We sell bathroom furniture flat-packed to households, and customers with small rooms ask for height instead of floor area. We need a tall, narrow storage cabinet with a glazed door above drawers.

1. Volume and cost: 6,000 a year, at a factory cost of about €85 each, packed.
2. Floor space: closed, at most 450 mm wide and 500 mm from the wall to the foremost point. It must stand against a wall with skirting up to 20 mm thick.
3. Delivery: no piece longer than 2,000 mm. The whole product weighs at most 50 kg, so that two people can carry it.
4. Assembly: at home, with a cross-head screwdriver. Only the wall may need drilling.
5. Upper storage: four levels, each for 220 mm bottles and 8 kg. Customers must be able to make room for 250 mm bottles on one level. No shelf may sag more than 1 mm over years of use. The highest shelf surface is at most 1,750 mm above the floor.
6. Door: opens at least 90 degrees. It lets light through but blurs the contents, and broken glass must fall into small, blunt pieces.
7. Lower storage: three drawers, each for 7 kg, with walls that hold in items 120 mm tall. Each comes out at least 300 mm, so that things at the back can be reached from above.
8. Stability: before it is fixed to the wall, it must not tip with any one loaded drawer fully open. Once fixed to a masonry wall, it must withstand a forward pull of 250 N at the top.
9. Surroundings: a household bathroom, with steam, splashes and a damp cloth.
10. Appearance: white body and black trim, with no fixings visible on the outside of the closed cabinet's two sides.

**Design reasoning**

**What the numbers ask for**

I design above the brief's loads: 100 N on each shelf, 80 N in each drawer and 270 N at the wall fixing. I also allow 50 N on the door's pull, but that load isn't in the model yet.

Size works against weight. A cabinet that fills the limits, 450 wide, 460 deep and with sides near 2 m, takes about 0.060 m³ of board. At 750 kg/m³ that is 45 kg, and glass, slides and metal bring it to about 53 kg. I choose 400 wide, 400 deep and 1800 high, with 0.048 m³ of board.

**A carcass of one board thickness**

All structural boards are 15 mm MDF, painted white. Boards of 18 mm would add about 6.7 kg and leave nothing under the 50 kg limit. Plywood would be stiffer, but the shelves don't need it and the cost aim is against it.

The sides run down to nylon glides, two screwed under each, so the weight goes straight down through them. The top caps them. Bottom, divider, one fixed shelf and plinth stand between them, 370 mm apart.

Screws through the sides would be cheap but would show. I use bought cams and bolts, which work from inside with a screwdriver and can be undone. Dowels beside the carcass cams locate the boards and carry shear. There are 28 cams and 20 dowels in all.

The back is a 3 mm MDF sheet in grooves. It slides down from above, and four screws into the divider and fixed shelf hold it.

**Four levels behind the door**

Three shelves divide the upper part into four spaces, each 248 mm clear. The middle shelf is fixed, ties the tall sides and stops the door. The other two rest on steel pins and can move 16 mm up or down, which opens one space to 264 mm and leaves its neighbour 232 mm. The usual step of 32 mm would cut the neighbour to 216 mm, too low for a 220 mm bottle.

A loose shelf is 366 by 350 mm. Taking MDF at 2,500 MPa, 100 N spread over it gives 5 × 100 × 366³ / (384 × 2,500 × 98,400) = 0.26 mm. Its own weight brings that to about 0.3 mm. Creep may triple it.

**Drawers that come right out**

A two-rail slide opens about three quarters of its length. Even a 400 mm rail in the deepest cabinet allowed would just reach 300 mm. A three-rail ball slide 350 mm long travels 350 mm and fits the 400 mm depth. It is rated at 25 kg, against about 11 kg for a full drawer.

Each slide gets 13 mm beside the box. The box is 350 long and 150 high, with 137 mm of wall above its base. Cams hold its sides to the front, above and below the rail. The 3 mm base is captive in four grooves.

The knobs are hollow zinc die castings, painted black. Each takes an M4 screw from inside the front.

**A slim frame round reeded glass**

Toughened glass breaks into blunt pieces, and reeds blur what stands behind it. A painted MDF frame would have to be about 45 mm wide to take common 35 mm hinge cups. Black anodised aluminium does it in 21 mm, with hinges made for narrow frames.

One extruded 6063 section serves all four members, so the frame needs only one die. A front channel takes the pane in its gasket. A chamber behind takes the steel corner keys. Each countersink lies 0.2 mm further from the corner than the key's thread, so the screw draws the mitre shut.

The pane has 0.7 mm of play a side to the gasket's back, so it can't be ordered loosely: its edges are ground to size within 0.5 mm.

The door is inset, with 4 mm at each side. On a plain pivot 19 mm in from the side and 11 mm back, the stile's rounded corner sweeps 18.1 mm and passes the side by 0.9 mm. The third hinge sits 65 mm above the door's middle, because the fixed shelf is at the middle.

**Keeping it upright**

The cabinet would tip over the front glides, whose edges lie 13 mm behind its own front. An open drawer's 80 N acts 0.18 m ahead of them. With the drawer's own weight, that makes 21 N·m. The carcass, without drawers and door, restores 28 kg × 9.81 × 0.20 m = 55 N·m, so one drawer is safe.

Three loaded drawers and an open door make about 70 N·m, and the cabinet tips. A steel angle on the top therefore ties it to the wall. Slots in its foot let it reach 0 to 25 mm behind the cabinet, past the skirting.

**Making it at 6,000 a year**

- Boards are sawn, then routed, bored and grooved on a CNC machine, and painted. One thickness and stock hole sizes keep tool changes down.
- Frame members and pull are extruded, sawn, drilled and anodised.
- Corner keys and wall angle are blanked from steel strip. The angle is then bent.
- Glass, gaskets, hinges, slides, cams, pins, screws, glides, plug and buffer are bought.

**Building it at home**

The door leaves the factory assembled. The customer fits bolts, dowels, glides and slides to the sides, joins the cross boards and plinth to the left side, adds the right side and locks the cams. The back slides down, the top goes on and the back is screwed.

The cabinet is then stood up and fixed to the wall. Shelves, buffer and hinge plates follow, then the drawers, and the door last.

**Check against the brief**

1. Cost: not costed, so the €85 stays open until every piece and the packing are priced. MDF, one board thickness, one frame section, thin sheet for back and drawer bases, and standard fittings serve it.
2. Floor space: met. It is 400 mm wide, and 440 mm from wall to knobs with 20 mm skirting.
3. Delivery: met. The longest piece is 1780 mm. The mass adds up to about 43 kg, against a nominal 40 kg and a limit of 50 kg.
4. Assembly: met. Every screw left to the customer is cross-headed, and every hole but the wall's is already bored.
5. Upper storage: met for room, at 248 mm on every level as first set. With the pin holes 16 mm apart, one level opens to 248 + 16 = 264 mm for 250 mm bottles, and its neighbour keeps 248 − 16 = 232 mm for 220 mm ones. Height is met, at 1553 mm above the floor with the upper shelf in its top holes. Sag is 0.3 mm at first. The long-term value, perhaps 0.9 mm, is to be tested.
6. Door: the hinge stops at 100 degrees. The swing clearance is to be tested on the bought hinge, whose links move differently from a plain pivot. Light, blur and safe breakage are met by the glass.
7. Drawers: travel is met at 350 mm and wall height at 137 mm. The load is to be tested, because the thin bases may sag about 5 mm.
8. Stability: met for one drawer, 21 N·m against about 64 N·m with the other two shut. For the wall pull, the angle reaches about 110 MPa at 270 N, against a yield of 235 MPa. The hold of the plug, and of the angle's two screws in the MDF top, is to be tested. Other walls need their own fixing.
9. Bathroom: to be tested. Directly on the floor, the sides and plinth would have their lower edges in any water there, so the glides hold both 5 mm above it. The MDF's moisture grade and the sealing of its bores and grooves aren't set yet, and must be before the test.
10. Appearance: met. The body is white, and the frame, pull and knobs are black. Holes in the sides' inner faces go at most 12.5 mm into the 15 mm board, so none shows outside.

Some weak spots stay open. The frame's lip laps the glass by only 2.8 mm at the top: the least lap must be worked out with all tolerances, and the lip deepened if that is too little. The drawer fronts have no adjustment in their 2 mm gaps, and need an adjustable fixing unless the tolerances of boards and slides are shown to fit. The top's bolts sit 7.5 mm from its edges, where splitting must be ruled out before release.

design.py (build123d, millimetres) builds the pieces and their assembly, and ends with product, the parts list, where each made piece names the folder of its shop programs. Part 1 of 2:

FILE: design.py
"""Tall flat-pack cabinet with a reeded glass door above three drawers. Its front lies on y = 0."""
from math import radians, tan

from build123d import *

# Carcass
WIDTH, DEPTH, HEIGHT = 400, 400, 1800
BOARD = 15
EASE = 0.5  # chamfer round both faces of every board
PLINTH_H = 70
GLIDE_D, GLIDE_H, GLIDE_SUNK, GLIDE_ROWS = 14, 5, 2, [20, DEPTH - 30]  # sides and plinth start at GLIDE_H, clear of a wet floor
FRONT_H, FRONT_GAP, DRAWERS = 213, 2, 3
INNER, SIDE_H = WIDTH - 2 * BOARD, HEIGHT - BOARD
DRAWER_Z = [PLINTH_H + BOARD + FRONT_GAP + k * (FRONT_H + FRONT_GAP) for k in range(DRAWERS)]
DIVIDER_Z = DRAWER_Z[-1] + FRONT_H + FRONT_GAP
SHELF_PITCH = (SIDE_H - DIVIDER_Z) / 4  # four equal compartments
FIXED_SHELF_Z = DIVIDER_Z + 2 * SHELF_PITCH  # the middle shelf ties the sides
LOOSE_SHELF_Z = [FIXED_SHELF_Z - SHELF_PITCH, FIXED_SHELF_Z + SHELF_PITCH]
FIXED_Z = [PLINTH_H, DIVIDER_Z, FIXED_SHELF_Z]
SHELF_PLAY = 0.5
THIN, GROOVE_W, GROOVE_DEEP, GROOVE_PLAY = 3, 3.5, 6, 0.5  # back, drawer bases and their grooves
TONGUE = GROOVE_DEEP - GROOVE_PLAY
BACK_Y, BACK_Z = DEPTH - BOARD, PLINTH_H + BOARD - GROOVE_DEEP
BACK_W, BACK_H = INNER + 2 * TONGUE, SIDE_H + TONGUE - BACK_Z
BACK_SCREW_X = 110

# Anti-tip angle on the top: its slotted foot slides out until the upright lies on the wall
STRAP_W, STRAP_T, STRAP_R, STRAP_FOOT, STRAP_H = 40, 3, 3, 75, 35
STRAP_REACH, SKIRTING = 25, 15  # the most that it reaches behind the cabinet, and the skirting board that it is set for
STRAP_SCREW_X, STRAP_SCREW_IN = 10, 40  # from the top's middle and rear edge
WALL_HOLE_Z, WALL_HOLE_D, PLUG_D, PLUG_L, PLUG_BORE = 25, 5.5, 8, 40, 3.6

# Door
DOOR_SIDE_GAP, DOOR_END_GAP = 4, 3
DOOR_W, DOOR_H = INNER - 2 * DOOR_SIDE_GAP, SIDE_H - DIVIDER_Z - BOARD - 2 * DOOR_END_GAP
DOOR_Z = (SIDE_H + DIVIDER_Z + BOARD) / 2
FRAME, LIP = 21, 6
DOOR_T, WALL, REAR_WALL, CHANNEL, CORNER_R, EDGE_R = 22, 1.2, 2, 6, 0.4, 1.2  # the profile's section
LAND_W, LAND_T = 9, 4  # the rear wall is this thick where the screws bite
BED_Y, PANE_Y = WALL + CHANNEL, WALL + CHANNEL / 2  # rear face and middle of the glass channel
REEDS = 29
PANE_T, PANE_IN, REED_RISE = 4, 2.5, 1
PANE_PLAY = 0.7  # a side, to the gasket's back, for the tolerances of glass, frame and gasket; the pane stands on the lower gasket
GASKET_T, BEAD_R, BEAD_RISE = 0.7, 0.6, 0.2  # legs and beads for glass of 3.5 to 4.5; the bead on the reeds stands higher
KEY_T, KEY_LEG, KEY_SCREW, KEY_R = 4, 38, 28, 2  # corner key, from the crossing of its legs
KEY_PLAY, KEY_RELIEF, GUIDE_W = 0.4, 1, 1.5  # it slides between the chamber's walls, on two guide ribs under the land
KEY_DRAW = 0.2  # each countersink lies this much further from the corner than its thread, and draws the mitre shut
KEY_W = FRAME - 2 * WALL - KEY_PLAY
PULL_L, PULL_W = 200, 15
PULL_OUT, PULL_T, PULL_FOOT, PULL_PLAY, PULL_SCREWS = 18, 1.5, 16, 0.5, 128
BUFFER_D, BUFFER_H = 12, 8
SHELF_Y = DOOR_T + PULL_T + BUFFER_H

HINGE_END, HINGE_RISE = 130, 65
HINGE_Z = [HINGE_END - DOOR_H / 2, HINGE_RISE, DOOR_H / 2 - HINGE_END]
OPENING, PIVOT, PIN_D, EYE_D = 100, (-19, 11), 2.4, 4
ARM_W, NECK_W, NECK_T, PLATE_L, PLATE_W, PLATE_T, PLATE_BACK = 16, 12, 3, 52, 14, 4, 37
SOLE_L, RIB_L, RIB_H = 38, 30, 12  # of the mounting plate
ARM_H, LOCK_Y, DEPTH_SET = 20, 77, 2  # the arm's forked end slides under a screw in the plate, which locks it at the door's depth
ARM_OUTLINE = [(-17, 31), (-33, 31), (-37, 35), (-37, 46), (-ARM_H, 70), (-ARM_H, 90), (-PLATE_T, 90), (-PLATE_T, 46), (-17, 40)]
NOTCH_L, NOTCH_IN, NOTCH_DEEP, NOTCH_R, NOTCH_PLAY = 17, 19.5, 13.5, 3.5, 0.2  # seat of the hinge's head
FLANGE_L, FLANGE_W, FLANGE_T, FLANGE_SCREWS = 40, 17, 1.5, 28  # screws at the 28 mm centres of aluminium-frame hinges

# Drawers
FRONT_W = INNER - 2 * FRONT_GAP
KNOB_D, KNOB_RIM = 28, 3
KNOB_H, KNOB_DOME, KNOB_CAP, KNOB_WALL, KNOB_EDGE, KNOB_FOOT, KNOB_DRAFT = 20, 2, 6.5, 2.5, 1, 12, 2
KNOB_THREAD, KNOB_BORE = 12, 16  # M4
BOX_L, BOX_H, BOX_Z, BASE_Z, BOX_BACK_IN = 350, 150, 20, 10, 5  # drawer box
BOX_JOINT_Z = [35, 120]  # cams and screws, above the box's lower edge

# Three-rail ball slide, 35 x 350 x 12.7
SLIDE_ROOM = 13  # the standard asks 12.7 to 13.2 a side; the slide's float is drawn into its drawer rail
SLIDE_L, SLIDE_T, SLIDE_STEEL, SLIDE_BALL, SLIDE_HOLE, BALL_Z, MIDDLE_WEB = 350, 12.7, 1, 3.2, 4.5, 7.6, 3.4
CABINET_RAIL_H, MIDDLE_RAIL_H, DRAWER_RAIL_H = 35, 28, 21
CABINET_RAIL_HOLES, DRAWER_RAIL_HOLES = [37, 165, 325], [35, 175, 315]
LUG_X, CATCH_L, CATCH_W, CATCH_T = 12, 50, 10, 0.8  # the catch meets the middle rail's lug; pressed flat, it frees the drawer
SLIDE_Y, SLIDE_Z = BOARD + 2, BOX_Z + BOX_H / 2
BOX_W = INNER - 2 * SLIDE_ROOM
BOX_INNER, BOX_BACK_Y = BOX_W - 2 * BOARD, BOX_L - BOX_BACK_IN - BOARD
BASE_W, BASE_L = BOX_INNER + 2 * TONGUE, BOX_BACK_Y + 2 * TONGUE

# Fittings of the 32 mm cabinet system: 15 mm cam, 34 mm bolt, 8 x 30 dowel, 5 mm shelf pin
GRID = 32
ROWS = [DOOR_T + PLATE_BACK, DOOR_T + PLATE_BACK + 9 * GRID]
DOWEL_ROWS = [ROWS[0] + GRID, ROWS[1] - GRID]
CAM_D, CAM_PLAY, CAM_H, CAM_BORE, CAM_AXIS = 15, 0.3, 11.5, 12, BOARD / 2
CAM_LOCK = 100  # where the track meets the bolt's head; it is tightened on to about half a turn
BOLT_L, BOLT_HOLE, BOLT_PILOT, BOLT_DEEP = 34, 8, 5, 12
DOWEL_D, DOWEL_L, DOWEL_IN, DOWEL_ROOM = 8, 30, 10, 1
SUPPORT_D, SUPPORT_L, SUPPORT_IN, SUPPORT_DEEP, COLLAR_D, COLLAR_T = 5, 16, 7.5, 9.5, 7, 1.5
SUPPORT_STEP = GRID / 2  # a whole step would leave the next level too low for 220 mm bottles
LOOSE_W, LOOSE_D = INNER - 2 * (COLLAR_T + SHELF_PLAY), 350
LOOSE_Y = BACK_Y - 2 * SHELF_PLAY - LOOSE_D
RECESS_Y = [(LOOSE_D + s * (ROWS[1] - ROWS[0])) / 2 for s in (-1, 1)]  # alike from both edges: the shelf fits either way round
RECESS_W, RECESS_IN, RECESS_DEEP = 6, 7, 3  # a loose shelf sits down over its pins and can't slide out

# Screws: diameter and length, and for pan heads the head's diameter and height
PLATE_SCREW, BOX_SCREW, BACK_SCREW = (3.5, 16), (4, 40), (3, 20)
RAIL_SCREW, STRAP_SCREW, WALL_SCREW, DOOR_SCREW = (3.5, 13, 7, 1.8), (4, 16, 8, 2.9), (5, 50, 10, 3.6), (3.5, 9.5, 6.6, 2.9)
ARM_BOLT, KNOB_BOLT = (4, 16, 8, 3.1), (4, 25, 8, 3.1)
KEY_BOLT_L, KEY_HEAD, KEY_SOCKET = 10, 8.96, 2.5  # ISO 10642 M4
M4, M4_CORE, CLEAR_4, CLEAR_35, CLEAR_3 = 4, 3.3, 4.5, 4, 3.2
WASHER_BORE, WASHER_D, WASHER_T = 4.3, 12, 1
RAIL_PILOT, STRAP_PILOT, BOX_PILOT, BACK_PILOT, DOOR_PILOT = (2.5, 12.5), (2.8, 12.5), (3, 26), (2, 18), 2.8

LEFT, RIGHT = HANDS = -1, 1
UP, DOWN, FORWARD, REARWARD = (0, 0, 1), (0, 0, -1), (0, -1, 0), (0, 1, 0)
LOW, MID, HIGH = Align.MIN, Align.CENTER, Align.MAX


def seats(points, out, across=None):
    """Places of fittings, with z along the fitting's axis."""
    return [Plane(point, x_dir=across, z_dir=out).location for point in points]


def placed(places, inner):
    return [place * seat for place in places for seat in inner]


def cross_joints(hand, x, levels, rows):
    """Bolts or dowels from a side's face into the ends of the fixed boards, whose cams face down."""
    return seats([(x, y, z + CAM_AXIS) for z in levels for y in rows], (-hand, 0, 0), DOWN)


def top_joints(hand, x, z, rows):
    """Bolts or dowels from the top into a side's end, whose cams face inward."""
    return seats([(x + hand * CAM_AXIS, y, z) for y in rows], DOWN, (-hand, 0, 0))


def plinth_joints(hand, x):
    return seats([(x, BOARD / 2, (PLINTH_H + s * GRID) / 2) for s in HANDS], (-hand, 0, 0))


def glide_seats(hand, x):
    """Glides under a side's lower end, clear of the plinth's dowels and the back's groove."""
    return seats([(x + hand * BOARD / 2, y, GLIDE_H) for y in GLIDE_ROWS], DOWN)


def front_joints(hand, x, y, z):
    """Bolts from a drawer front into a drawer side, whose cams face outward."""
    return seats([(x - hand * CAM_AXIS, y, z + h) for h in BOX_JOINT_Z], REARWARD, (hand, 0, 0))


def box_screws(hand, x, y):
    return seats([(x, y, z) for z in BOX_JOINT_Z], (hand, 0, 0))


def supports(hand, x, steps):
    points = [(x, LOOSE_Y + y, z + RECESS_DEEP - SUPPORT_D / 2 + k * SUPPORT_STEP) for z in LOOSE_SHELF_Z for y in RECESS_Y for k in steps]
    return seats(points, (-hand, 0, 0))


def back_screws(y, levels):
    return seats([(hand * BACK_SCREW_X, y, z + BOARD / 2) for z in levels for hand in HANDS], REARWARD)


def strap_screws(rear, z):
    return [Pos(hand * STRAP_SCREW_X, rear - STRAP_SCREW_IN, z) for hand in HANDS]


def frame_screws(y, heights):
    return seats([(FRAME / 2, y, z) for z in heights], REARWARD)


def key_screws(length, y, draw=0):
    return frame_screws(y, [end * ((length - FRAME) / 2 - KEY_SCREW - draw) for end in HANDS])


CAM_SEAT = Plane((CAM_AXIS, 0, BOLT_L), x_dir=DOWN, z_dir=(1, 0, 0)).location  # a cam, from its bolt's collar
PLATE_HOLES = seats([(0, ROWS[0], s * GRID / 2) for s in HANDS], (-1, 0, 0))
LOCK_SEAT = Plane((-ARM_H, LOCK_Y, 0), x_dir=REARWARD, z_dir=(-1, 0, 0))
FLANGE_Z = [z + s * FLANGE_SCREWS / 2 for z in HINGE_Z for s in HANDS]
PULL_Z = [s * PULL_SCREWS / 2 for s in HANDS]


def drill(places, d, depth):
    with Locations(*places):
        Hole(d / 2, depth)


def drill_face(bolts, dowels=()):
    """The holes of a joint in the board that takes the bolts' threads."""
    drill(bolts, BOLT_PILOT, BOLT_DEEP)
    if dowels:
        drill(dowels, DOWEL_D, DOWEL_IN + DOWEL_ROOM)


def drill_end(bolts, dowels=()):
    """The holes of a joint in the board that takes the cams."""
    drill(bolts, BOLT_HOLE, BOLT_L)
    drill(placed(bolts, [CAM_SEAT]), CAM_D, CAM_BORE)
    if dowels:
        drill(dowels, DOWEL_D, DOWEL_L - DOWEL_IN)


def board(size, align, through):
    """A board with the edges of both faces eased; through is the axis of its thickness."""
    faces = Box(*size, align=align).faces().filter_by(through)
    chamfer(faces.edges(), EASE)


def make_side(hand):
    with BuildPart() as side:
        with Locations((0, 0, GLIDE_H)):
            board((BOARD, DEPTH, SIDE_H - GLIDE_H), (LOW if hand == RIGHT else HIGH, LOW, LOW), Axis.X)
        with Locations((0, BACK_Y, 0)):  # groove for the back
            Box(2 * GROOVE_DEEP, GROOVE_W, SIDE_H, align=(MID, LOW, LOW), mode=Mode.SUBTRACT)
        drill_face(cross_joints(hand, 0, FIXED_Z, ROWS), cross_joints(hand, 0, FIXED_Z, DOWEL_ROWS) + plinth_joints(hand, 0))
        drill_end(top_joints(hand, 0, SIDE_H, ROWS), top_joints(hand, 0, SIDE_H, DOWEL_ROWS))
        drill(supports(hand, 0, (-1, 0, 1)), SUPPORT_D, SUPPORT_DEEP)
        drill(glide_seats(hand, 0), *BACK_PILOT)
        drill(seats([(0, SLIDE_Y + y, z + SLIDE_Z) for z in DRAWER_Z for y in CABINET_RAIL_HOLES], (-hand, 0, 0)), *RAIL_PILOT)
        if hand == RIGHT:
            drill(placed([Pos(0, 0, DOOR_Z + z) for z in HINGE_Z], PLATE_HOLES), *RAIL_PILOT)
    return side.part


def make_left_side():
    return make_side(LEFT)


def make_right_side():
    return make_side(RIGHT)


def make_top():
    with BuildPart() as top:
        board((WIDTH, DEPTH, BOARD), (MID, LOW, LOW), Axis.Z)
        with BuildSketch():  # stopped groove for the back
            with Locations((0, BACK_Y + GROOVE_W / 2)):
                SlotCenterToCenter(BACK_W + 2 * GROOVE_PLAY, GROOVE_W)
        extrude(amount=GROOVE_DEEP, mode=Mode.SUBTRACT)
        for hand in HANDS:
            drill_face(top_joints(hand, hand * INNER / 2, 0, ROWS), top_joints(hand, hand * INNER / 2, 0, DOWEL_ROWS))
        drill(strap_screws(DEPTH, BOARD), *STRAP_PILOT)
    return top.part


def fixed_board(front, rear):
    with BuildPart() as fixed:
        with Locations((0, front, 0)):
            Box(INNER, rear - front, BOARD, align=(MID, LOW, LOW))
        chamfer(fixed.faces().filter_by(Axis.Z).edges(), EASE)
        for hand in HANDS:
            drill_end(cross_joints(hand, hand * INNER / 2, [0], ROWS), cross_joints(hand, hand * INNER / 2, [0], DOWEL_ROWS))
    return fixed.part


def make_bottom():
    with BuildPart() as bottom:
        add(fixed_board(0, DEPTH))
        with Locations((0, BACK_Y, BOARD)):  # groove for the back
            Box(INNER, GROOVE_W, GROOVE_DEEP, align=(MID, LOW, HIGH), mode=Mode.SUBTRACT)
    return bottom.part


def make_divider():
    with BuildPart() as divider:
        add(fixed_board(0, BACK_Y))
        drill(back_screws(BACK_Y, [0]), *BACK_PILOT)
    return divider.part


def make_fixed_shelf():
    with BuildPart() as shelf:
        add(fixed_board(SHELF_Y, BACK_Y))
        drill(back_screws(BACK_Y, [0]), *BACK_PILOT)
    return shelf.part


def make_loose_shelf():
    with BuildPart() as shelf:
        board((LOOSE_W, LOOSE_D, BOARD), (MID, LOW, LOW), Axis.Z)
        with BuildSketch():  # recesses for the pins
            with Locations(*[(hand * LOOSE_W / 2, y) for hand in HANDS for y in RECESS_Y]):
                SlotCenterToCenter(2 * RECESS_IN, RECESS_W)
        extrude(amount=RECESS_DEEP, mode=Mode.SUBTRACT)
    return shelf.part


def make_plinth():
    with BuildPart() as plinth:
        with Locations((0, 0, GLIDE_H)):
            board((INNER, BOARD, PLINTH_H - GLIDE_H), (MID, LOW, LOW), Axis.Y)
        for hand in HANDS:
            drill(plinth_joints(hand, hand * INNER / 2), DOWEL_D, DOWEL_L - DOWEL_IN)
    return plinth.part


def make_back():
    with BuildPart() as back:
        Box(BACK_W, THIN, BACK_H, align=(MID, LOW, LOW))
        with Locations(*back_screws(THIN, [DIVIDER_Z - BACK_Z, FIXED_SHELF_Z - BACK_Z])):
            CounterSinkHole(CLEAR_3 / 2, BACK_SCREW[0], THIN, 90)
    return back.part


def make_strap():
    with BuildPart() as strap:
        with BuildSketch(Plane.YZ) as section:
            Rectangle(STRAP_FOOT, STRAP_T, align=(HIGH, LOW))
            Rectangle(STRAP_T, STRAP_H, align=(HIGH, LOW))
            fillet(section.vertices().sort_by_distance((-STRAP_T, STRAP_T))[0], STRAP_R)
            fillet(section.vertices().sort_by_distance((0, 0))[0], STRAP_R + STRAP_T)
        extrude(amount=STRAP_W / 2, both=True)
        fillet(strap.edges().filter_by(Axis.Z).group_by(Axis.Y)[0] + strap.edges().filter_by(Axis.Y).group_by(Axis.Z)[-1], STRAP_R)
        with BuildSketch():  # slots
            with Locations(*strap_screws(-STRAP_REACH / 2, 0)):
                SlotCenterToCenter(STRAP_REACH, CLEAR_4, rotation=90)
        extrude(amount=STRAP_T, mode=Mode.SUBTRACT)
        drill(seats([(0, 0, WALL_HOLE_Z)], REARWARD), WALL_HOLE_D, STRAP_T)
    return strap.part


def make_drawer_front():
    with BuildPart() as front:
        board((FRONT_W, BOARD, FRONT_H), (MID, LOW, LOW), Axis.Y)
        with BuildSketch(Plane.XZ.offset(-BOARD)):  # stopped groove for the base
            with Locations((0, BOX_Z + BASE_Z + GROOVE_W / 2)):
                SlotCenterToCenter(BASE_W + 2 * GROOVE_PLAY, GROOVE_W)
        extrude(amount=GROOVE_DEEP, mode=Mode.SUBTRACT)
        for hand in HANDS:
            drill_face(front_joints(hand, hand * BOX_W / 2, BOARD, BOX_Z))
        drill(seats([(0, 0, FRONT_H / 2)], FORWARD), CLEAR_4, BOARD)
    return front.part


def make_drawer_side(hand):
    with BuildPart() as side:
        board((BOARD, BOX_L, BOX_H), (HIGH if hand == RIGHT else LOW, LOW, LOW), Axis.X)
        with Locations((-hand * BOARD, 0, BASE_Z)):  # groove for the base
            Box(2 * GROOVE_DEEP, BOX_L, GROOVE_W, align=(MID, LOW, LOW), mode=Mode.SUBTRACT)
        drill_end(front_joints(hand, 0, 0, 0))
        drill(seats([(0, SLIDE_Y - BOARD + y, SLIDE_Z - BOX_Z) for y in DRAWER_RAIL_HOLES], (hand, 0, 0)), *RAIL_PILOT)
        with Locations(*box_screws(hand, 0, BOX_BACK_Y + BOARD / 2)):
            CounterSinkHole(CLEAR_4 / 2, BOX_SCREW[0], BOARD, 90)
    return side.part


def make_left_drawer_side():
    return make_drawer_side(LEFT)


def make_right_drawer_side():
    return make_drawer_side(RIGHT)


def make_drawer_back():
    with BuildPart() as back:
        board((BOX_INNER, BOARD, BOX_H), (MID, LOW, LOW), Axis.Y)
        with Locations((0, 0, BASE_Z)):  # groove for the base
            Box(BOX_INNER, GROOVE_DEEP, GROOVE_W, align=(MID, LOW, LOW), mode=Mode.SUBTRACT)
        for hand in HANDS:
            drill(box_screws(hand, hand * BOX_INNER / 2, BOARD / 2), *BOX_PILOT)
    return back.part


def make_drawer_base():
    with BuildPart() as base:
        Box(BASE_W, BASE_L, THIN, align=(MID, LOW, LOW))
    return base.part


def knob_blank():
    """A domed cap, hollow behind, on a tapered stem."""
    rim, skirt, shoulder, slope = KNOB_D / 2, KNOB_H - KNOB_CAP, KNOB_H - KNOB_DOME, tan(radians(KNOB_DRAFT))
    ceiling = KNOB_H - KNOB_WALL - KNOB_DOME / 2
    edge, root = (rim - slope * (shoulder - skirt), shoulder), (KNOB_FOOT / 2 + slope * ceiling / 2, ceiling)
    hollow = (rim - KNOB_WALL - 2 * slope * (ceiling - skirt), ceiling)
    inside, outside = (rim - KNOB_WALL, skirt), (rim, skirt)
    with BuildPart() as knob:
        with BuildSketch(Plane.XZ) as half:
            with BuildLine():
                Polyline((0, KNOB_H), (0, 0), (KNOB_FOOT / 2, 0), root, hollow, inside, outside, edge)
                TangentArc((0, KNOB_H), edge, tangent=(1, 0))
            make_face()
            for corner, radius in [(edge, KNOB_RIM), (root, KNOB_WALL / 2), (hollow, KNOB_WALL / 2), (inside, KNOB_EDGE), (outside, KNOB_EDGE)]:
                fillet(half.vertices().sort_by_distance(corner)[0], radius)
        revolve(axis=Axis.Z)
    return knob.part


def make_knob():
    with BuildPart() as knob:
        add(knob_blank())
        Hole(M4_CORE / 2, KNOB_BORE)
        Hole(M4 / 2, KNOB_THREAD)
    return knob.part


def frame_section():
    """One chamber that guides the corner keys, and in front of it the channel for the pane; x runs inward."""
    with BuildSketch() as section:
        Polygon((0, 0), (LIP, 0), (LIP, WALL), (WALL, WALL), (WALL, BED_Y), (FRAME, BED_Y), (FRAME, DOOR_T), (0, DOOR_T), align=None)
        with Locations((WALL, BED_Y + WALL)):
            Rectangle(FRAME - 2 * WALL, DOOR_T - REAR_WALL - BED_Y - WALL, align=LOW, mode=Mode.SUBTRACT)
        with Locations((FRAME / 2, DOOR_T)):
            Rectangle(LAND_W, LAND_T, align=(MID, HIGH))
        with Locations((FRAME / 2, DOOR_T - LAND_T - KEY_T - KEY_PLAY)):  # guide ribs
            with GridLocations(FRAME - 2 * WALL - GUIDE_W, 0, 2, 1):
                Rectangle(GUIDE_W, WALL, align=(MID, HIGH))
        fillet(section.vertices().filter_by_position(Axis.X, WALL / 2, 2 * FRAME), CORNER_R)
        fillet(section.vertices().group_by(Axis.X)[0], EDGE_R)
    return section.sketch


def mitred(section, length):
    with BuildPart() as bar:
        extrude(section, length / 2, both=True)
        for end in HANDS:
            split(bisect_by=Plane((0, 0, end * length / 2), z_dir=(-1, 0, -end)))
    return bar.part


def frame_member(length):
    with BuildPart() as member:
        add(mitred(frame_section(), length))
        with Locations(*key_screws(length, DOOR_T, KEY_DRAW)):
            CounterSinkHole(CLEAR_4 / 2, KEY_HEAD / 2, LAND_T, 90)
    return member.part


def make_door_rail():
    return frame_member(DOOR_W)


def make_pull_stile():
    with BuildPart() as stile:
        add(frame_member(DOOR_H))
        drill(frame_screws(DOOR_T, PULL_Z), DOOR_PILOT, LAND_T)
    return stile.part

def make_hinge_stile():
    """Lies turned end for end in the door."""
    with BuildPart() as stile:
        add(frame_member(DOOR_H))
        with BuildSketch(Plane.XZ.offset(-DOOR_T)):  # notches for the hinge heads
            with Locations(*[(0, -z) for z in HINGE_Z]):
                RectangleRounded(2 * NOTCH_IN, NOTCH_L, NOTCH_R)
        extrude(amount=NOTCH_DEEP, mode=Mode.SUBTRACT)
        drill(frame_screws(DOOR_T, [-z for z in FLANGE_Z]), DOOR_PILOT, LAND_T)
    return stile.part


KEY_HOLES = [Pos(KEY_SCREW, 0), Pos(0, KEY_SCREW)]
KEY_EDGE = [(KEY_LEG, -KEY_W / 2), (KEY_LEG, KEY_W / 2), (KEY_W, KEY_W / 2)]  # of one leg; the inside corner is relieved to clear the mitre
KEY_OUTLINE = [(-KEY_W / 2, -KEY_W / 2), *KEY_EDGE, (KEY_W / 2 - KEY_RELIEF, KEY_W / 2 - KEY_RELIEF), *[(y, x) for x, y in reversed(KEY_EDGE)]]


def make_corner_key():
    with BuildPart() as key:
        with BuildSketch() as outline:
            Polygon(*KEY_OUTLINE, align=None)
            fillet(outline.vertices(), KEY_R)
        extrude(amount=KEY_T)
        drill(KEY_HOLES, M4, KEY_T)
    return key.part

def pull_section():
    """A foot behind the stile, a web round its edge, and a fin with a finger lip in front."""
    t, step, lip = PULL_T, -PULL_PLAY, PULL_T - PULL_OUT
    with BuildSketch() as section:
        Polygon((0, -PULL_OUT), (PULL_W, -PULL_OUT), (PULL_W, lip), (t, lip), (t, step), (0, step), (0, DOOR_T), (PULL_FOOT, DOOR_T),
                (PULL_FOOT, DOOR_T + t), (-t, DOOR_T + t), (-t, step - t), (0, step - t), align=None)
        fillet(section.vertices(), CORNER_R)
    return section.sketch


def make_pull():
    with BuildPart() as pull:
        extrude(pull_section(), PULL_L / 2, both=True)
        drill(frame_screws(DOOR_T + PULL_T, PULL_Z), CLEAR_35, PULL_T)
    return pull.part


# Bought parts

def make_pane():
    width = DOOR_W - 2 * PANE_IN
    valleys = [(width * (k / REEDS - 0.5), REED_RISE - PANE_T) for k in range(REEDS + 1)]
    with BuildPart() as pane:
        with BuildSketch():
            with BuildLine():
                for start, end in zip(valleys, valleys[1:]):
                    SagittaArc(start, end, -REED_RISE)
                Polyline(valleys[-1], (width / 2, 0), (-width / 2, 0), valleys[0])
            make_face()
        extrude(amount=DOOR_H / 2 - PANE_IN, both=True)
    return pane.part


def make_gasket(length):
    """A U profile cut from the roll: its thin back leaves the pane's edge room, and its beads press on both faces."""
    mouth = CHANNEL - 2 * GASKET_T
    with BuildSketch() as section:
        with Locations((WALL, PANE_Y)):
            Rectangle(LIP - WALL, CHANNEL, align=(LOW, MID))
        fillet(section.vertices().group_by(Axis.X)[0], CORNER_R)
        with Locations((PANE_IN - PANE_PLAY, PANE_Y)):
            Rectangle(LIP, mouth, align=(LOW, MID), mode=Mode.SUBTRACT)
        with Locations((LIP - GASKET_T, PANE_Y + mouth / 2), (LIP - GASKET_T, PANE_Y - mouth / 2 + BEAD_RISE)):
            Circle(BEAD_R)
    return mitred(section.sketch, length)


def make_wall_plug():
    with BuildPart() as plug:
        Cylinder(PLUG_D / 2, PLUG_L, align=(MID, MID, HIGH))
        chamfer(plug.edges().group_by(Axis.Z)[0], 1)
        Hole(PLUG_BORE / 2)
    return plug.part


def plate_rib(length):
    """The dovetail on the mounting plate that the arm slides onto."""
    with BuildPart() as rib:
        with BuildSketch(Plane.XZ.offset(PLATE_W / 2 - ROWS[0])):
            Polygon((0, -4), (0, 4), (-PLATE_T, 4), (-RIB_H, 6), (-RIB_H, -6), (-PLATE_T, -4), align=None)
        extrude(amount=-length)
    return rib.part


def make_hinge_plate():
    with BuildPart() as plate:
        with BuildSketch(Plane.YZ):
            with Locations((ROWS[0], 0)):
                SlotOverall(PLATE_L, PLATE_W, rotation=90)
                Rectangle(SOLE_L, ARM_W)
        extrude(amount=-PLATE_T)
        with Locations(*placed([Pos(-PLATE_T, 0, 0)], PLATE_HOLES)):
            CounterSinkHole(CLEAR_35 / 2, PLATE_SCREW[0], PLATE_T, 90)
        add(plate_rib(RIB_L))
        drill([LOCK_SEAT], M4, ARM_H)
    return plate.part


def make_hinge_arm():
    with BuildPart() as arm:
        with BuildSketch():  # arm, cranked for an inset door
            Polygon(*ARM_OUTLINE, align=None)
        extrude(amount=ARM_W / 2, both=True)
        add(plate_rib(2 * RIB_L), mode=Mode.SUBTRACT)
        with BuildSketch():  # neck and eye
            with Locations(Location(PIVOT, OPENING)):
                Rectangle(24, NECK_T, align=(LOW, MID))
                Circle(EYE_D / 2)
                Circle(PIN_D / 2 + 0.03, mode=Mode.SUBTRACT)
        extrude(amount=NECK_W / 2, both=True)
        with BuildSketch(LOCK_SEAT):  # fork
            with Locations((RIB_L / 2 - DEPTH_SET, 0)):
                SlotCenterToCenter(RIB_L, CLEAR_4)
        extrude(amount=RIB_H - ARM_H, mode=Mode.SUBTRACT)
        with Locations(*seats([(-37, 41, 0)], (-1, 0, 0))):  # screw for the side gap
            Cylinder(3.5, 3)
    return arm.part


def make_hinge_head():
    reach = NOTCH_IN - NOTCH_PLAY
    with BuildPart() as head:
        with BuildSketch(Plane.XZ.offset(-DOOR_T)):  # body in the notch
            with Locations((-DOOR_SIDE_GAP, 0)):
                RectangleRounded(2 * reach, NOTCH_L - 2 * NOTCH_PLAY, NOTCH_R)
                Rectangle(reach, NOTCH_L, align=(LOW, MID), mode=Mode.SUBTRACT)
        extrude(amount=NOTCH_DEEP - NOTCH_PLAY)
        with BuildSketch(Plane.XZ.offset(-DOOR_T)):  # flange
            with Locations((-DOOR_SIDE_GAP - FRAME / 2, 0)):
                RectangleRounded(FLANGE_W, FLANGE_L, 4)
                with GridLocations(0, FLANGE_SCREWS, 1, 2):
                    Circle(CLEAR_35 / 2, mode=Mode.SUBTRACT)
        extrude(amount=-FLANGE_T)
        with BuildSketch():  # pocket for the neck; its floor is the opening stop
            with Locations(PIVOT):
                Rectangle(EYE_D + 2 * NOTCH_PLAY, 2 * FRAME)
                with Locations((0, -NECK_T / 2)):
                    Rectangle(FRAME, FRAME, align=LOW)
            with Locations(Location(PIVOT, OPENING)):
                Rectangle(FRAME, NECK_T + 2 * NOTCH_PLAY, align=(LOW, MID))
        extrude(amount=NECK_W / 2 + 0.1, both=True, mode=Mode.SUBTRACT)
        with Locations(PIVOT):
            Cylinder(PIN_D / 2, ARM_W)
    return head.part


OUTER_BALLS = (CABINET_RAIL_H + MIDDLE_RAIL_H) / 4 - SLIDE_STEEL / 2
INNER_BALLS = (MIDDLE_RAIL_H + DRAWER_RAIL_H) / 4 - SLIDE_STEEL / 2


def slide_channel(height, web, lip, turned, back, front):
    t, low, deep = SLIDE_STEEL, min(web, lip), abs(lip - web)
    with BuildPart() as rail:
        with BuildSketch(Plane.YZ.offset(back)):
            with Locations((0, low + deep / 2)):
                Rectangle(height, deep)
                Rectangle(height - 2 * t, deep - 2 * t, mode=Mode.SUBTRACT)
            with Locations((0, lip)):
                Rectangle(height - 2 * t - 2 * turned, deep, mode=Mode.SUBTRACT)
        extrude(amount=front - back)
        fillet(rail.edges().filter_by(Axis.X).group_by(Axis.Z)[0 if web < lip else -1], t)
    return rail.part


def ball_rows(y, middle, length, play=0, mode=Mode.ADD):
    """Two rows of balls as bars, or their tracks."""
    with Locations(*seats([(-middle, s * y, BALL_Z) for s in HANDS], (1, 0, 0))):
        Cylinder(SLIDE_BALL / 2 + play, length, mode=mode)


def make_cabinet_rail():
    with BuildPart() as rail:
        add(slide_channel(CABINET_RAIL_H, 0, SLIDE_T - 1.8, 1.5, -SLIDE_L, 0))
        ball_rows(OUTER_BALLS, SLIDE_L / 2, SLIDE_L, 0.05, Mode.SUBTRACT)
        with Locations((-SLIDE_L, 0, 0)):  # rear stop
            Box(SLIDE_STEEL, CABINET_RAIL_H / 3, SLIDE_T - 3, align=(LOW, MID, LOW))
        drill([Pos(-x, 0, 0) for x in CABINET_RAIL_HOLES], SLIDE_HOLE, SLIDE_STEEL)
    return rail.part


def make_middle_rail():
    with BuildPart() as rail:
        add(slide_channel(MIDDLE_RAIL_H, MIDDLE_WEB, SLIDE_T - 1.4, 1.5, SLIDE_STEEL - SLIDE_L, -SLIDE_STEEL))
        with Locations((-LUG_X, 0, MIDDLE_WEB)):
            Box(4, CATCH_W, 4.5, align=(LOW, MID, LOW))
        drill([Pos(-x, 0, 0) for x in CABINET_RAIL_HOLES], 10, SLIDE_T)  # the cabinet's screws pass through
        ball_rows(OUTER_BALLS, 0.74 * SLIDE_L, 0.44 * SLIDE_L)
        ball_rows(INNER_BALLS, 0.26 * SLIDE_L, 0.44 * SLIDE_L)
    return rail.part


def make_drawer_rail():
    with BuildPart() as rail:
        add(slide_channel(DRAWER_RAIL_H, SLIDE_ROOM, 5.2, 0, 3 - SLIDE_L, 0))
        ball_rows(INNER_BALLS, SLIDE_L / 2, SLIDE_L, 0.05, Mode.SUBTRACT)
        with Locations((0, 0, SLIDE_ROOM)):  # this tab pushes the middle rail home
            Box(SLIDE_STEEL, CATCH_W, SLIDE_ROOM - MIDDLE_WEB, align=(HIGH, MID, HIGH))
        drill([Pos(-x, 0, SLIDE_ROOM) for x in DRAWER_RAIL_HOLES], SLIDE_HOLE, SLIDE_STEEL)
    return rail.part


def make_slide_catch():
    tip, web = -LUG_X - SLIDE_L / 2, SLIDE_ROOM - SLIDE_STEEL
    leaf = [(tip - CATCH_L, web), (tip - CATCH_L + CATCH_W, web), (tip, BALL_Z - 1)]
    with BuildPart() as catch:
        with BuildSketch(Plane.XZ):
            Polygon(*[(x, z - CATCH_T) for x, z in leaf], *reversed(leaf), align=None)
        extrude(amount=CATCH_W / 2, both=True)
    return catch.part


def turned(*outline):
    with BuildPart() as body:
        with BuildSketch(Plane.XZ):
            Polygon(*outline, align=None)
        revolve(axis=Axis.Z)
    return body.part


def cross_recess(z, span, depth):
    with Locations(Pos(0, 0, z), Location((0, 0, z), 90)):
        Box(span, span / 5, 2 * depth, mode=Mode.SUBTRACT)


def make_cam():
    track, offset, roof, neck, mouth = 5, 1.1, 3, 4.6, 7.4
    with BuildPart() as cam:
        Cylinder((CAM_D - CAM_PLAY) / 2, CAM_H, align=(MID, MID, HIGH))
        with Locations((offset, 0, -roof)):  # the off-centre track draws the bolt's head in
            Cylinder(track, CAM_H, align=(MID, MID, HIGH), mode=Mode.SUBTRACT)
        with BuildSketch(Plane.XZ):  # slot for the bolt's neck
            with Locations((CAM_D * 0.45, -CAM_AXIS)):
                Rectangle(CAM_D / 2, neck)
        revolve(axis=Axis.Z, revolution_arc=200, mode=Mode.SUBTRACT)
        with BuildSketch(Plane.YZ):  # mouth, open below
            with Locations((0, -CAM_H)):
                SlotCenterToCenter(2 * (CAM_H - CAM_AXIS), mouth, rotation=90)
        extrude(amount=CAM_D, mode=Mode.SUBTRACT)
        cross_recess(0, 7.5, 2.2)
    return cam.part


def make_cam_bolt():
    thread, out, head = 11, 32.4, 29.9
    with BuildPart() as bolt:
        add(turned((0, -thread), (2, -thread), (3.1, 2 - thread), (3.1, 0), (3.75, 0), (3.75, 1.5), (3, 1.5), (3, head - 5), (2, head - 4),
                   (2, head), (3.4, head + 0.5), (3.4, out - 0.8), (2.6, out), (0, out)))
        cross_recess(out, 4, 1.8)
    return bolt.part


def make_dowel():
    with BuildPart() as dowel:
        with Locations((0, 0, -DOWEL_IN)):
            Cylinder(DOWEL_D / 2, DOWEL_L, align=(MID, MID, LOW))
        chamfer(dowel.edges().filter_by(GeomType.CIRCLE), 1)
    return dowel.part


def make_shelf_pin():
    with BuildPart() as pin:
        with Locations((0, 0, -SUPPORT_IN)):
            Cylinder(SUPPORT_D / 2, SUPPORT_L, align=(MID, MID, LOW))
        chamfer(pin.edges().filter_by(GeomType.CIRCLE), 0.5)
        Cylinder(COLLAR_D / 2, COLLAR_T, align=(MID, MID, LOW))
    return pin.part


def make_buffer():
    with BuildPart() as buffer:
        Cone(BUFFER_D / 2, 4.65, BUFFER_H, align=(MID, MID, LOW))
        fillet(buffer.edges().group_by(Axis.Z)[-1], 1.8)
    return buffer.part


def make_glide():
    with BuildPart() as glide:
        Cylinder(GLIDE_D / 2, GLIDE_H, align=(MID, MID, LOW))
        with Locations((0, 0, GLIDE_H)):  # the screw's head lies sunk, clear of the floor
            CounterSinkHole(CLEAR_3 / 2, BACK_SCREW[0] + GLIDE_SUNK, GLIDE_H, 90)
    return glide.part


def make_washer():
    with BuildPart() as washer:
        Cylinder(WASHER_D / 2, WASHER_T, align=(MID, MID, LOW))
        Hole(WASHER_BORE / 2)
    return washer.part


def make_wood_screw(d, length):
    with BuildPart() as screw:
        add(turned((0, -length), (d / 2, 1.2 * d - length), (d / 2, -d / 2), (d, 0), (0, 0)))
        cross_recess(0, d, d / 3)
    return screw.part


def make_key_screw():
    with BuildPart() as screw:
        add(turned((0, -KEY_BOLT_L), (0.4 * M4, -KEY_BOLT_L), (M4 / 2, 0.1 * M4 - KEY_BOLT_L), (M4 / 2, (M4 - KEY_HEAD) / 2), (KEY_HEAD / 2, 0), (0, 0)))
        with BuildSketch():
            RegularPolygon(KEY_SOCKET / 2, 6, major_radius=False)
        extrude(amount=-1.5, mode=Mode.SUBTRACT)
    return screw.part


def make_pan_screw(d, length, head_d, head_h, pointed=False):
    tip, taper = (0.1 * d, 0.8 * d) if pointed else (0.4 * d, 0.1 * d)
    with BuildPart() as screw:
        add(turned((0, -length), (tip, -length), (d / 2, taper - length), (d / 2, 0), (head_d / 2, 0), (head_d / 2, head_h), (0, head_h)))
        fillet(screw.edges().group_by(Axis.Z)[-1], head_h / 2)
        cross_recess(head_h, d, head_h / 2)
    return screw.part


if __name__ == "__main__":
    wall = {hand: hand * INNER / 2 for hand in HANDS}
    drawers = [Pos(0, 0, z) for z in DRAWER_Z]
    boxes = [Pos(0, BOARD, z + BOX_Z) for z in DRAWER_Z]
    slides = [seat for z in DRAWER_Z for h in HANDS for seat in seats([(wall[h], SLIDE_Y, z + SLIDE_Z)], (-h, 0, 0), FORWARD)]
    bolts = [seat for h in HANDS for seat in cross_joints(h, wall[h], FIXED_Z, ROWS)]
    bolts += [seat for h in HANDS for seat in top_joints(h, wall[h], SIDE_H, ROWS)]
    bolts += placed(boxes, [seat for h in HANDS for seat in front_joints(h, h * BOX_W / 2, 0, 0)])
    cams = placed(bolts, [CAM_SEAT])
    dowels = [seat for h in HANDS for seat in cross_joints(h, wall[h], FIXED_Z, DOWEL_ROWS) + plinth_joints(h, wall[h])]
    dowels += [seat for h in HANDS for seat in top_joints(h, wall[h], SIDE_H, DOWEL_ROWS)]
    glides = [seat for h in HANDS for seat in glide_seats(h, wall[h])]
    behind_knobs = [at * Pos(0, BOARD, FRONT_H / 2) * Rot(-90, 0, 0) for at in drawers]
    plug_at = Pos(0, DEPTH + SKIRTING, HEIGHT + WALL_HOLE_Z) * Rot(90, 0, 0)
    door_at = Pos(0, 0, DOOR_Z)
    pull_at = door_at * Pos(-DOOR_W / 2, 0, 0)
    hinge_stile_at = door_at * Pos(DOOR_W / 2, 0, 0) * Rot(0, 180, 0)
    stiles, rails = [pull_at, hinge_stile_at], [door_at * Pos(0, 0, end * DOOR_H / 2) * Rot(0, end * 90, 0) for end in HANDS]
    hinges = [door_at * Pos(wall[RIGHT], 0, z) for z in HINGE_Z]
    corners = [door_at * Pos(x * (DOOR_W - FRAME) / 2, DOOR_T - LAND_T, z * (DOOR_H - FRAME) / 2) * Rot(90, 0, angle)
               for x, z, angle in [(-1, -1, 0), (-1, 1, 270), (1, -1, 90), (1, 1, 180)]]

    shelf, support, cam, bolt, dowel, glide = make_loose_shelf(), make_shelf_pin(), make_cam(), make_cam_bolt(), make_dowel(), make_glide()
    front, box_left, box_right = make_drawer_front(), make_left_drawer_side(), make_right_drawer_side()
    box_back, base, knob, washer = make_drawer_back(), make_drawer_base(), make_knob(), make_washer()
    cabinet_rail, middle_rail, drawer_rail, catch = make_cabinet_rail(), make_middle_rail(), make_drawer_rail(), make_slide_catch()
    rail, key, plate, arm, head = make_door_rail(), make_corner_key(), make_hinge_plate(), make_hinge_arm(), make_hinge_head()
    stile_gasket, rail_gasket = make_gasket(DOOR_H), make_gasket(DOOR_W)
    plate_screw, box_screw, back_screw = (make_wood_screw(*s) for s in (PLATE_SCREW, BOX_SCREW, BACK_SCREW))
    rail_screw, strap_screw, wall_screw, door_screw = (make_pan_screw(*s, True) for s in (RAIL_SCREW, STRAP_SCREW, WALL_SCREW, DOOR_SCREW))
    key_screw, arm_screw, knob_screw = make_key_screw(), make_pan_screw(*ARM_BOLT), make_pan_screw(*KNOB_BOLT)

    assembly = Compound(children=[
        Pos(wall[LEFT], 0, 0) * make_left_side(),  # Left side-1
        Pos(wall[RIGHT], 0, 0) * make_right_side(),  # Right side-1
        Pos(0, 0, SIDE_H) * make_top(),  # Top-1
        Pos(0, 0, PLINTH_H) * make_bottom(),  # Bottom-1
        Pos(0, 0, DIVIDER_Z) * make_divider(),  # Divider-1
        Pos(0, 0, FIXED_SHELF_Z) * make_fixed_shelf(),  # Fixed shelf-1
        Pos(0, 0, 0) * make_plinth(),  # Plinth-1
        Pos(0, BACK_Y, BACK_Z) * make_back(),  # Back-1
        *[Pos(0, LOOSE_Y, z) * shelf for z in LOOSE_SHELF_Z],  # Loose shelf
        *[at * support for h in HANDS for at in supports(h, wall[h], [0])],  # Shelf pin
        *[at * bolt for at in bolts],  # Cam bolt
        *[at * Rot(0, 0, -CAM_LOCK) * cam for at in cams],  # Cam
        *[at * dowel for at in dowels],  # Dowel
        *[at * glide for at in glides],  # Glide
        *[at * Pos(0, 0, GLIDE_H - GLIDE_SUNK) * back_screw for at in glides],  # Glide screw
        *[at * back_screw for at in back_screws(BACK_Y + THIN, [DIVIDER_Z, FIXED_SHELF_Z])],  # Back screw
        Pos(0, DEPTH + SKIRTING, HEIGHT) * make_strap(),  # Anti-tip strap-1
        *[at * washer for at in strap_screws(DEPTH, HEIGHT + STRAP_T)],  # Strap washer
        *[at * strap_screw for at in strap_screws(DEPTH, HEIGHT + STRAP_T + WASHER_T)],  # Strap screw
        plug_at * make_wall_plug(),  # Wall plug-1
        plug_at * Pos(0, 0, STRAP_T) * wall_screw,  # Wall screw-1
        Pos((PULL_FOOT - DOOR_W) / 2, SHELF_Y, FIXED_SHELF_Z + BOARD / 2) * Rot(90, 0, 0) * make_buffer(),  # Buffer-1
        *[at * front for at in drawers],  # Drawer front
        *[at * Pos(-BOX_W / 2, 0, 0) * box_left for at in boxes],  # Left drawer side
        *[at * Pos(BOX_W / 2, 0, 0) * box_right for at in boxes],  # Right drawer side

        *[at * Pos(0, BOX_BACK_Y, 0) * box_back for at in boxes],  # Drawer back
        *[at * Pos(0, -TONGUE, BASE_Z) * base for at in boxes],  # Drawer base
        *[at * seat * box_screw for at in boxes for h in HANDS for seat in box_screws(h, h * BOX_W / 2, BOX_BACK_Y + BOARD / 2)],  # Box screw
        *[at * Pos(0, 0, FRONT_H / 2) * Rot(90, 0, 0) * knob for at in drawers],  # Knob
        *[at * washer for at in behind_knobs],  # Washer
        *[at * Pos(0, 0, WASHER_T) * knob_screw for at in behind_knobs],  # Knob screw
        *[at * cabinet_rail for at in slides],  # Cabinet rail
        *[at * middle_rail for at in slides],  # Middle rail
        *[at * drawer_rail for at in slides],  # Drawer rail
        *[at * catch for at in slides],  # Slide catch
        *[at * Pos(-x, 0, SLIDE_STEEL) * rail_screw for at in slides for x in CABINET_RAIL_HOLES],  # Cabinet rail screw
        *[at * Pos(-x, 0, SLIDE_ROOM - SLIDE_STEEL) * Rot(180, 0, 0) * rail_screw for at in slides for x in DRAWER_RAIL_HOLES],  # Drawer rail screw
        pull_at * make_pull_stile(),  # Pull stile-1
        hinge_stile_at * make_hinge_stile(),  # Hinge stile-1
        *[at * rail for at in rails],  # Door rail
        door_at * Pos(0, PANE_Y + PANE_T / 2, -PANE_PLAY) * make_pane(),  # Pane-1
        *[at * stile_gasket for at in stiles],  # Stile gasket
        *[at * rail_gasket for at in rails],  # Rail gasket
        *[at * key for at in corners],  # Corner key
        *[at * key_screw for at in placed(stiles, key_screws(DOOR_H, DOOR_T + KEY_DRAW)) + placed(rails, key_screws(DOOR_W, DOOR_T + KEY_DRAW))],  # Key screw
        pull_at * make_pull(),  # Pull-1
        *[pull_at * at * door_screw for at in frame_screws(DOOR_T + PULL_T, PULL_Z)],  # Pull screw
        *[at * plate for at in hinges],  # Hinge plate
        *[at * arm for at in hinges],  # Hinge arm
        *[at * LOCK_SEAT.location * arm_screw for at in hinges],  # Arm screw
        *[at * head for at in hinges],  # Hinge head
        *[hinge_stile_at * at * door_screw for at in frame_screws(DOOR_T + FLANGE_T, [-z for z in FLANGE_Z])],  # Hinge screw
        *[at * Pos(0, 0, PLATE_T) * plate_screw for at in placed(hinges, PLATE_HOLES)],  # Plate screw
    ])

    def copies(name, count, batch=0, after=0):
        """Names of one batch of a piece's copies."""
        return [f"{name}-{after + batch * count + k + 1}" for k in range(count)]

    def put(names, way, travel):
        return {"put": names, "from": way, "travel": travel}

    def lock(first, count):
        """Each cam drops over its bolt's head and is turned clockwise."""
        return [{**put([f"Cam-{k + 1}"], Plane(cams[k]).z_dir, CAM_H + 2),
                 "turn": {"at": cams[k].position, "axis": Plane(cams[k]).z_dir, "angle": CAM_LOCK}} for k in range(first, first + count)]

    def side_group(s, name):
        inward, rails = (-HANDS[s], 0, 0), [2 * k + s for k in range(DRAWERS)]
        return {"group": name, "steps": [
            {"put": [f"{name}-1"]},
            put(copies("Cam bolt", 6, s) + copies("Dowel", 8, s), inward, 15),
            put(copies("Glide", 2, s), DOWN, 10), put(copies("Glide screw", 2, s), DOWN, 25),
            *[put([f"Cabinet rail-{r + 1}", f"Middle rail-{r + 1}"], inward, 15) for r in rails],
            put([screw for r in rails for screw in copies("Cabinet rail screw", 3, r)], inward, 30)]}

    def drawer_group(k):
        steps = [{"put": [f"Drawer front-{k + 1}"]}, put(copies("Cam bolt", 4, k, 16), REARWARD, 15),
                 put([f"Left drawer side-{k + 1}", f"Right drawer side-{k + 1}"], REARWARD, 40), *lock(16 + 4 * k, 4),
                 put([f"Drawer base-{k + 1}"], REARWARD, BOX_L + 10), put([f"Drawer back-{k + 1}"], REARWARD, 25)]
        for s, hand in enumerate(HANDS):
            r, outward = 2 * k + s, (hand, 0, 0)
            steps += [put(copies("Box screw", 2, r) + [f"Drawer rail-{r + 1}", f"Slide catch-{r + 1}"], outward, 45), put(copies("Drawer rail screw", 3, r), outward, 25)]
        steps += [put([f"Washer-{k + 1}"], REARWARD, 5), put([f"Knob screw-{k + 1}"], REARWARD, 30), put([f"Knob-{k + 1}"], FORWARD, 15)]
        return {"group": f"drawer {k + 1}", "steps": steps}

    def stile_group(s, name):
        return {"group": name, "steps": [{"put": [f"{name}-1"]}, put([f"Corner key-{2 * s + 1}"], DOWN, 55), put([f"Corner key-{2 * s + 2}"], UP, 55),
                                         put(copies("Key screw", 2, s), REARWARD, 12)]}

    door_steps = [
        {"put": ["Pane-1"]}, put(["Rail gasket-1"], DOWN, 10), put(["Rail gasket-2"], UP, 10),
        put(["Stile gasket-1"], (-1, 0, 0), 10), put(["Stile gasket-2"], (1, 0, 0), 10), put(["Door rail-1"], DOWN, 25), put(["Door rail-2"], UP, 25),
        stile_group(0, "Pull stile"), put(["@Pull stile"], (-1, 0, 0), 55), stile_group(1, "Hinge stile"), put(["@Hinge stile"], (1, 0, 0), 55),
        put(copies("Key screw", 4, 1), REARWARD, 12), put(["Pull-1"], (-1, 0, 0), 20),
        *[put([f"Hinge head-{k}", f"Hinge arm-{k}"], REARWARD, 20) for k in (1, 2, 3)],
        put(copies("Pull screw", 2) + copies("Hinge screw", 6), REARWARD, 12)]
    door = ["Pane-1", "Pull stile-1", "Hinge stile-1", "Pull-1"] + [
        name for piece, count in [("Door rail", 2), ("Stile gasket", 2), ("Rail gasket", 2), ("Corner key", 4), ("Key screw", 8), ("Pull screw", 2),
                                  ("Hinge head", 3), ("Hinge screw", 6)] for name in copies(piece, count)]
    drawer_parts = [("Drawer front", 1), ("Left drawer side", 1), ("Right drawer side", 1), ("Drawer back", 1), ("Drawer base", 1), ("Knob", 1),
                    ("Washer", 1), ("Knob screw", 1), ("Box screw", 4), ("Drawer rail", 2), ("Slide catch", 2), ("Drawer rail screw", 6)]
    bodies = {"carcass": ["Left side-1"], "door": door}
    joints = [{"name": "door", "type": "hinge", "on": "carcass", "moves": "door", "at": (hinges[0] * Pos(*PIVOT)).position, "axis": UP,
               "range": [0, OPENING], "holds_by": ["Hinge arm-1", "Hinge head-1"]}]  # the springs in all three hinges hold it shut
    stage = SLIDE_L / 2  # travel of each rail in the next

    def slide(moves, on, r):
        return {"name": moves, "type": "slide", "on": on, "moves": moves, "at": (slides[r] * Pos(0, 0, SLIDE_T / 2)).position, "axis": FORWARD, "range": [0, stage]}

    def drawn(k, travel):
        return {f"{name} {k}": travel for name in ("left runner", "right runner", "drawer")}

    for k in range(DRAWERS):
        left, right, drawer = drawn(k + 1, 0)
        bodies[left], bodies[right] = [f"Middle rail-{2 * k + 1}"], [f"Middle rail-{2 * k + 2}"]
        bodies[drawer] = [name for piece, count in drawer_parts for name in copies(piece, count, k)] + copies("Cam", 4, k, 16) + copies("Cam bolt", 4, k, 16)
        # The drawer takes both middle rails along and opens two stages; an undrawn detent in each slide holds it shut
        joints += [slide(left, "carcass", 2 * k), {**slide(right, "carcass", 2 * k + 1), "after": {left: stage}}, slide(drawer, left, 2 * k)]

    def made(names, material, finish, **more):
        return {name: {"folder": name.lower().replace(" ", "_").replace("-", "_"), "material": material, "finish": finish, **more} for name in names}

    def bought(name, material, finish, grams, **more):
        return {"bought": name, "material": material, "finish": finish, "grams": grams, **more}

    def pan_screw(size, grams):
        d, length, head_d, head_h = size
        return bought(f"pan-head chipboard screw {d} x {length}, head {head_d} x {head_h}", "zinc steel", "zinc steel", grams,
                      threads=[{"male": True, "d": d, "pitch": -0.45 * d, "from": [0, 0, 0], "to": [0, 0, -length]}])

    large_washer = bought("large or penny washer ISO7093 M4, 12 x 1, zinc steel", "mild steel", "zinc steel", 0.77)
    gasket_name = "glazing gasket, U profile for 4 mm glass in a 6 mm channel, back 0.6 within 0.2"
    slide_name = "three-rail ball slide 35 x 350 with release catch and hold-in detent, 25 kg"
    hinge_name = "concealed hinge for narrow aluminium frames, inset, self-closing, 100 deg"
    product = {
        "name": "Tall cabinet with fluted glass door and three drawers",
        "yearly": 6000,
        "pieces": {
            **made(["Left side", "Right side", "Top", "Bottom", "Divider", "Fixed shelf", "Loose shelf", "Plinth", "Back", "Drawer front",
                    "Left drawer side", "Right drawer side", "Drawer back", "Drawer base"], "MDF", "#f4f3ef paint"),
            **made(["Pull stile", "Hinge stile", "Door rail", "Pull"], "aluminium 6063-T6", "black anodised"),
            **made(["Corner key"], "mild steel S235", "zinc steel"),
            **made(["Knob"], "zinc", "black paint"),
            **made(["Anti-tip strap"], "mild steel S235", "white paint"),  # the cabinet stands on the floor and must be screwed to the wall by this
            "Pane": bought("toughened reeded glass 4 mm, 357 x 1027, edges ground to size within 0.5", "glass", "clear #a9bcab glass", 3360),
            "Stile gasket": bought(f"{gasket_name}, 1030 long", "rubber EPDM", "black rubber", 13),
            "Rail gasket": bought(f"{gasket_name}, 360 long", "rubber EPDM", "black rubber", 5),
            "Hinge plate": bought("slide-on hinge mounting plate, 32 mm centres", "mild steel", "dark nickel-plated steel", 15,
                                  threads=[{"male": False, "d": M4, "pitch": 0.7, "from": [-RIB_H, LOCK_Y, 0], "to": [0, LOCK_Y, 0]}]),
            "Hinge arm": bought(hinge_name, "mild steel", "dark nickel-plated steel", 40),
            "Hinge head": bought(hinge_name, "zinc", "dark nickel-plated steel", 20),
            "Cabinet rail": bought(slide_name, "zinc steel", "zinc steel", 130),
            "Middle rail": bought(slide_name, "zinc steel", "zinc steel", 122),
            "Drawer rail": bought(slide_name, "zinc steel", "zinc steel", 95),
            "Slide catch": bought(slide_name, "spring steel", "zinc steel", 3, flexible=True),
            "Cam": bought("connector cam for a 15 x 12 bore in 15 mm board", "zinc", "zinc", 7),
            "Cam bolt": bought("cam connector bolt 34, wood thread, 5 mm hole, for 15 mm cam", "zinc steel", "zinc steel", 8.7,
                               threads=[{"male": True, "d": 6.2, "pitch": -2.2, "from": [0, 0, 0], "to": [0, 0, -11]}]),
            "Dowel": bought("beech furniture dowel 8 x 30", "beech", "beech", 1),  # fluted and pushed in dry; drawn plain
            "Shelf pin": bought("shelf support pin 5 x 16, steel, 15 kg", "mild steel", "nickel", 2.7),
            "Buffer": bought("self-adhesive door buffer 12 x 8", "rubber", "black rubber", 0.8),
            "Glide": bought("screw-on nylon furniture glide 14 x 5, for a 3 mm countersunk screw", "PA6", "white plastic", 0.7),
            "Washer": large_washer,
            "Strap washer": large_washer,
            "Strap screw": pan_screw(STRAP_SCREW, 1.9),
            "Wall screw": pan_screw(WALL_SCREW, 7),
            "Wall plug": bought("nylon wall plug 8 x 40", "PA6", "grey plastic", 1.5),  # its slits and barbs are left off
            "Back screw": {"bought": "WOOD 3x20"},
            "Glide screw": {"bought": "WOOD 3x20"},
            "Box screw": {"bought": "WOOD 4x40"},
            "Plate screw": {"bought": "WOOD 3.5x16"},
            "Cabinet rail screw": pan_screw(RAIL_SCREW, 1.1),
            "Drawer rail screw": pan_screw(RAIL_SCREW, 1.1),
            "Arm screw": {"bought": "ISO7045 M4x16"},
            "Hinge screw": {"bought": "TAPPING 3.5x9.5"},
            "Pull screw": {"bought": "TAPPING 3.5x9.5"},
            "Key screw": {"bought": "ISO10642 M4x10"},  # these and the knob screws are set with thread-locking compound
            "Knob screw": {"bought": "ISO7045 M4x25"},
        },
        "bodies": bodies,
        "joins": [["Buffer-1", "Fixed shelf-1", "glue"],
                  *[[f"Loose shelf-{k + 1}", pin, "rests"] for k in (0, 1) for s in (0, 1) for pin in copies("Shelf pin", 2, 2 * s + k)]],
        "joints": joints,
        "stops": [{"joint": "door", "at": 0, "between": ["Pull-1", "Buffer-1"]},
                  {"joint": "door", "at": OPENING, "between": ["Hinge head-1", "Hinge arm-1"]},
                  *[{"joint": f"drawer {k + 1}", "at": stage, "between": [f"Slide catch-{2 * k + 1}", f"Middle rail-{2 * k + 1}"]} for k in range(DRAWERS)]],
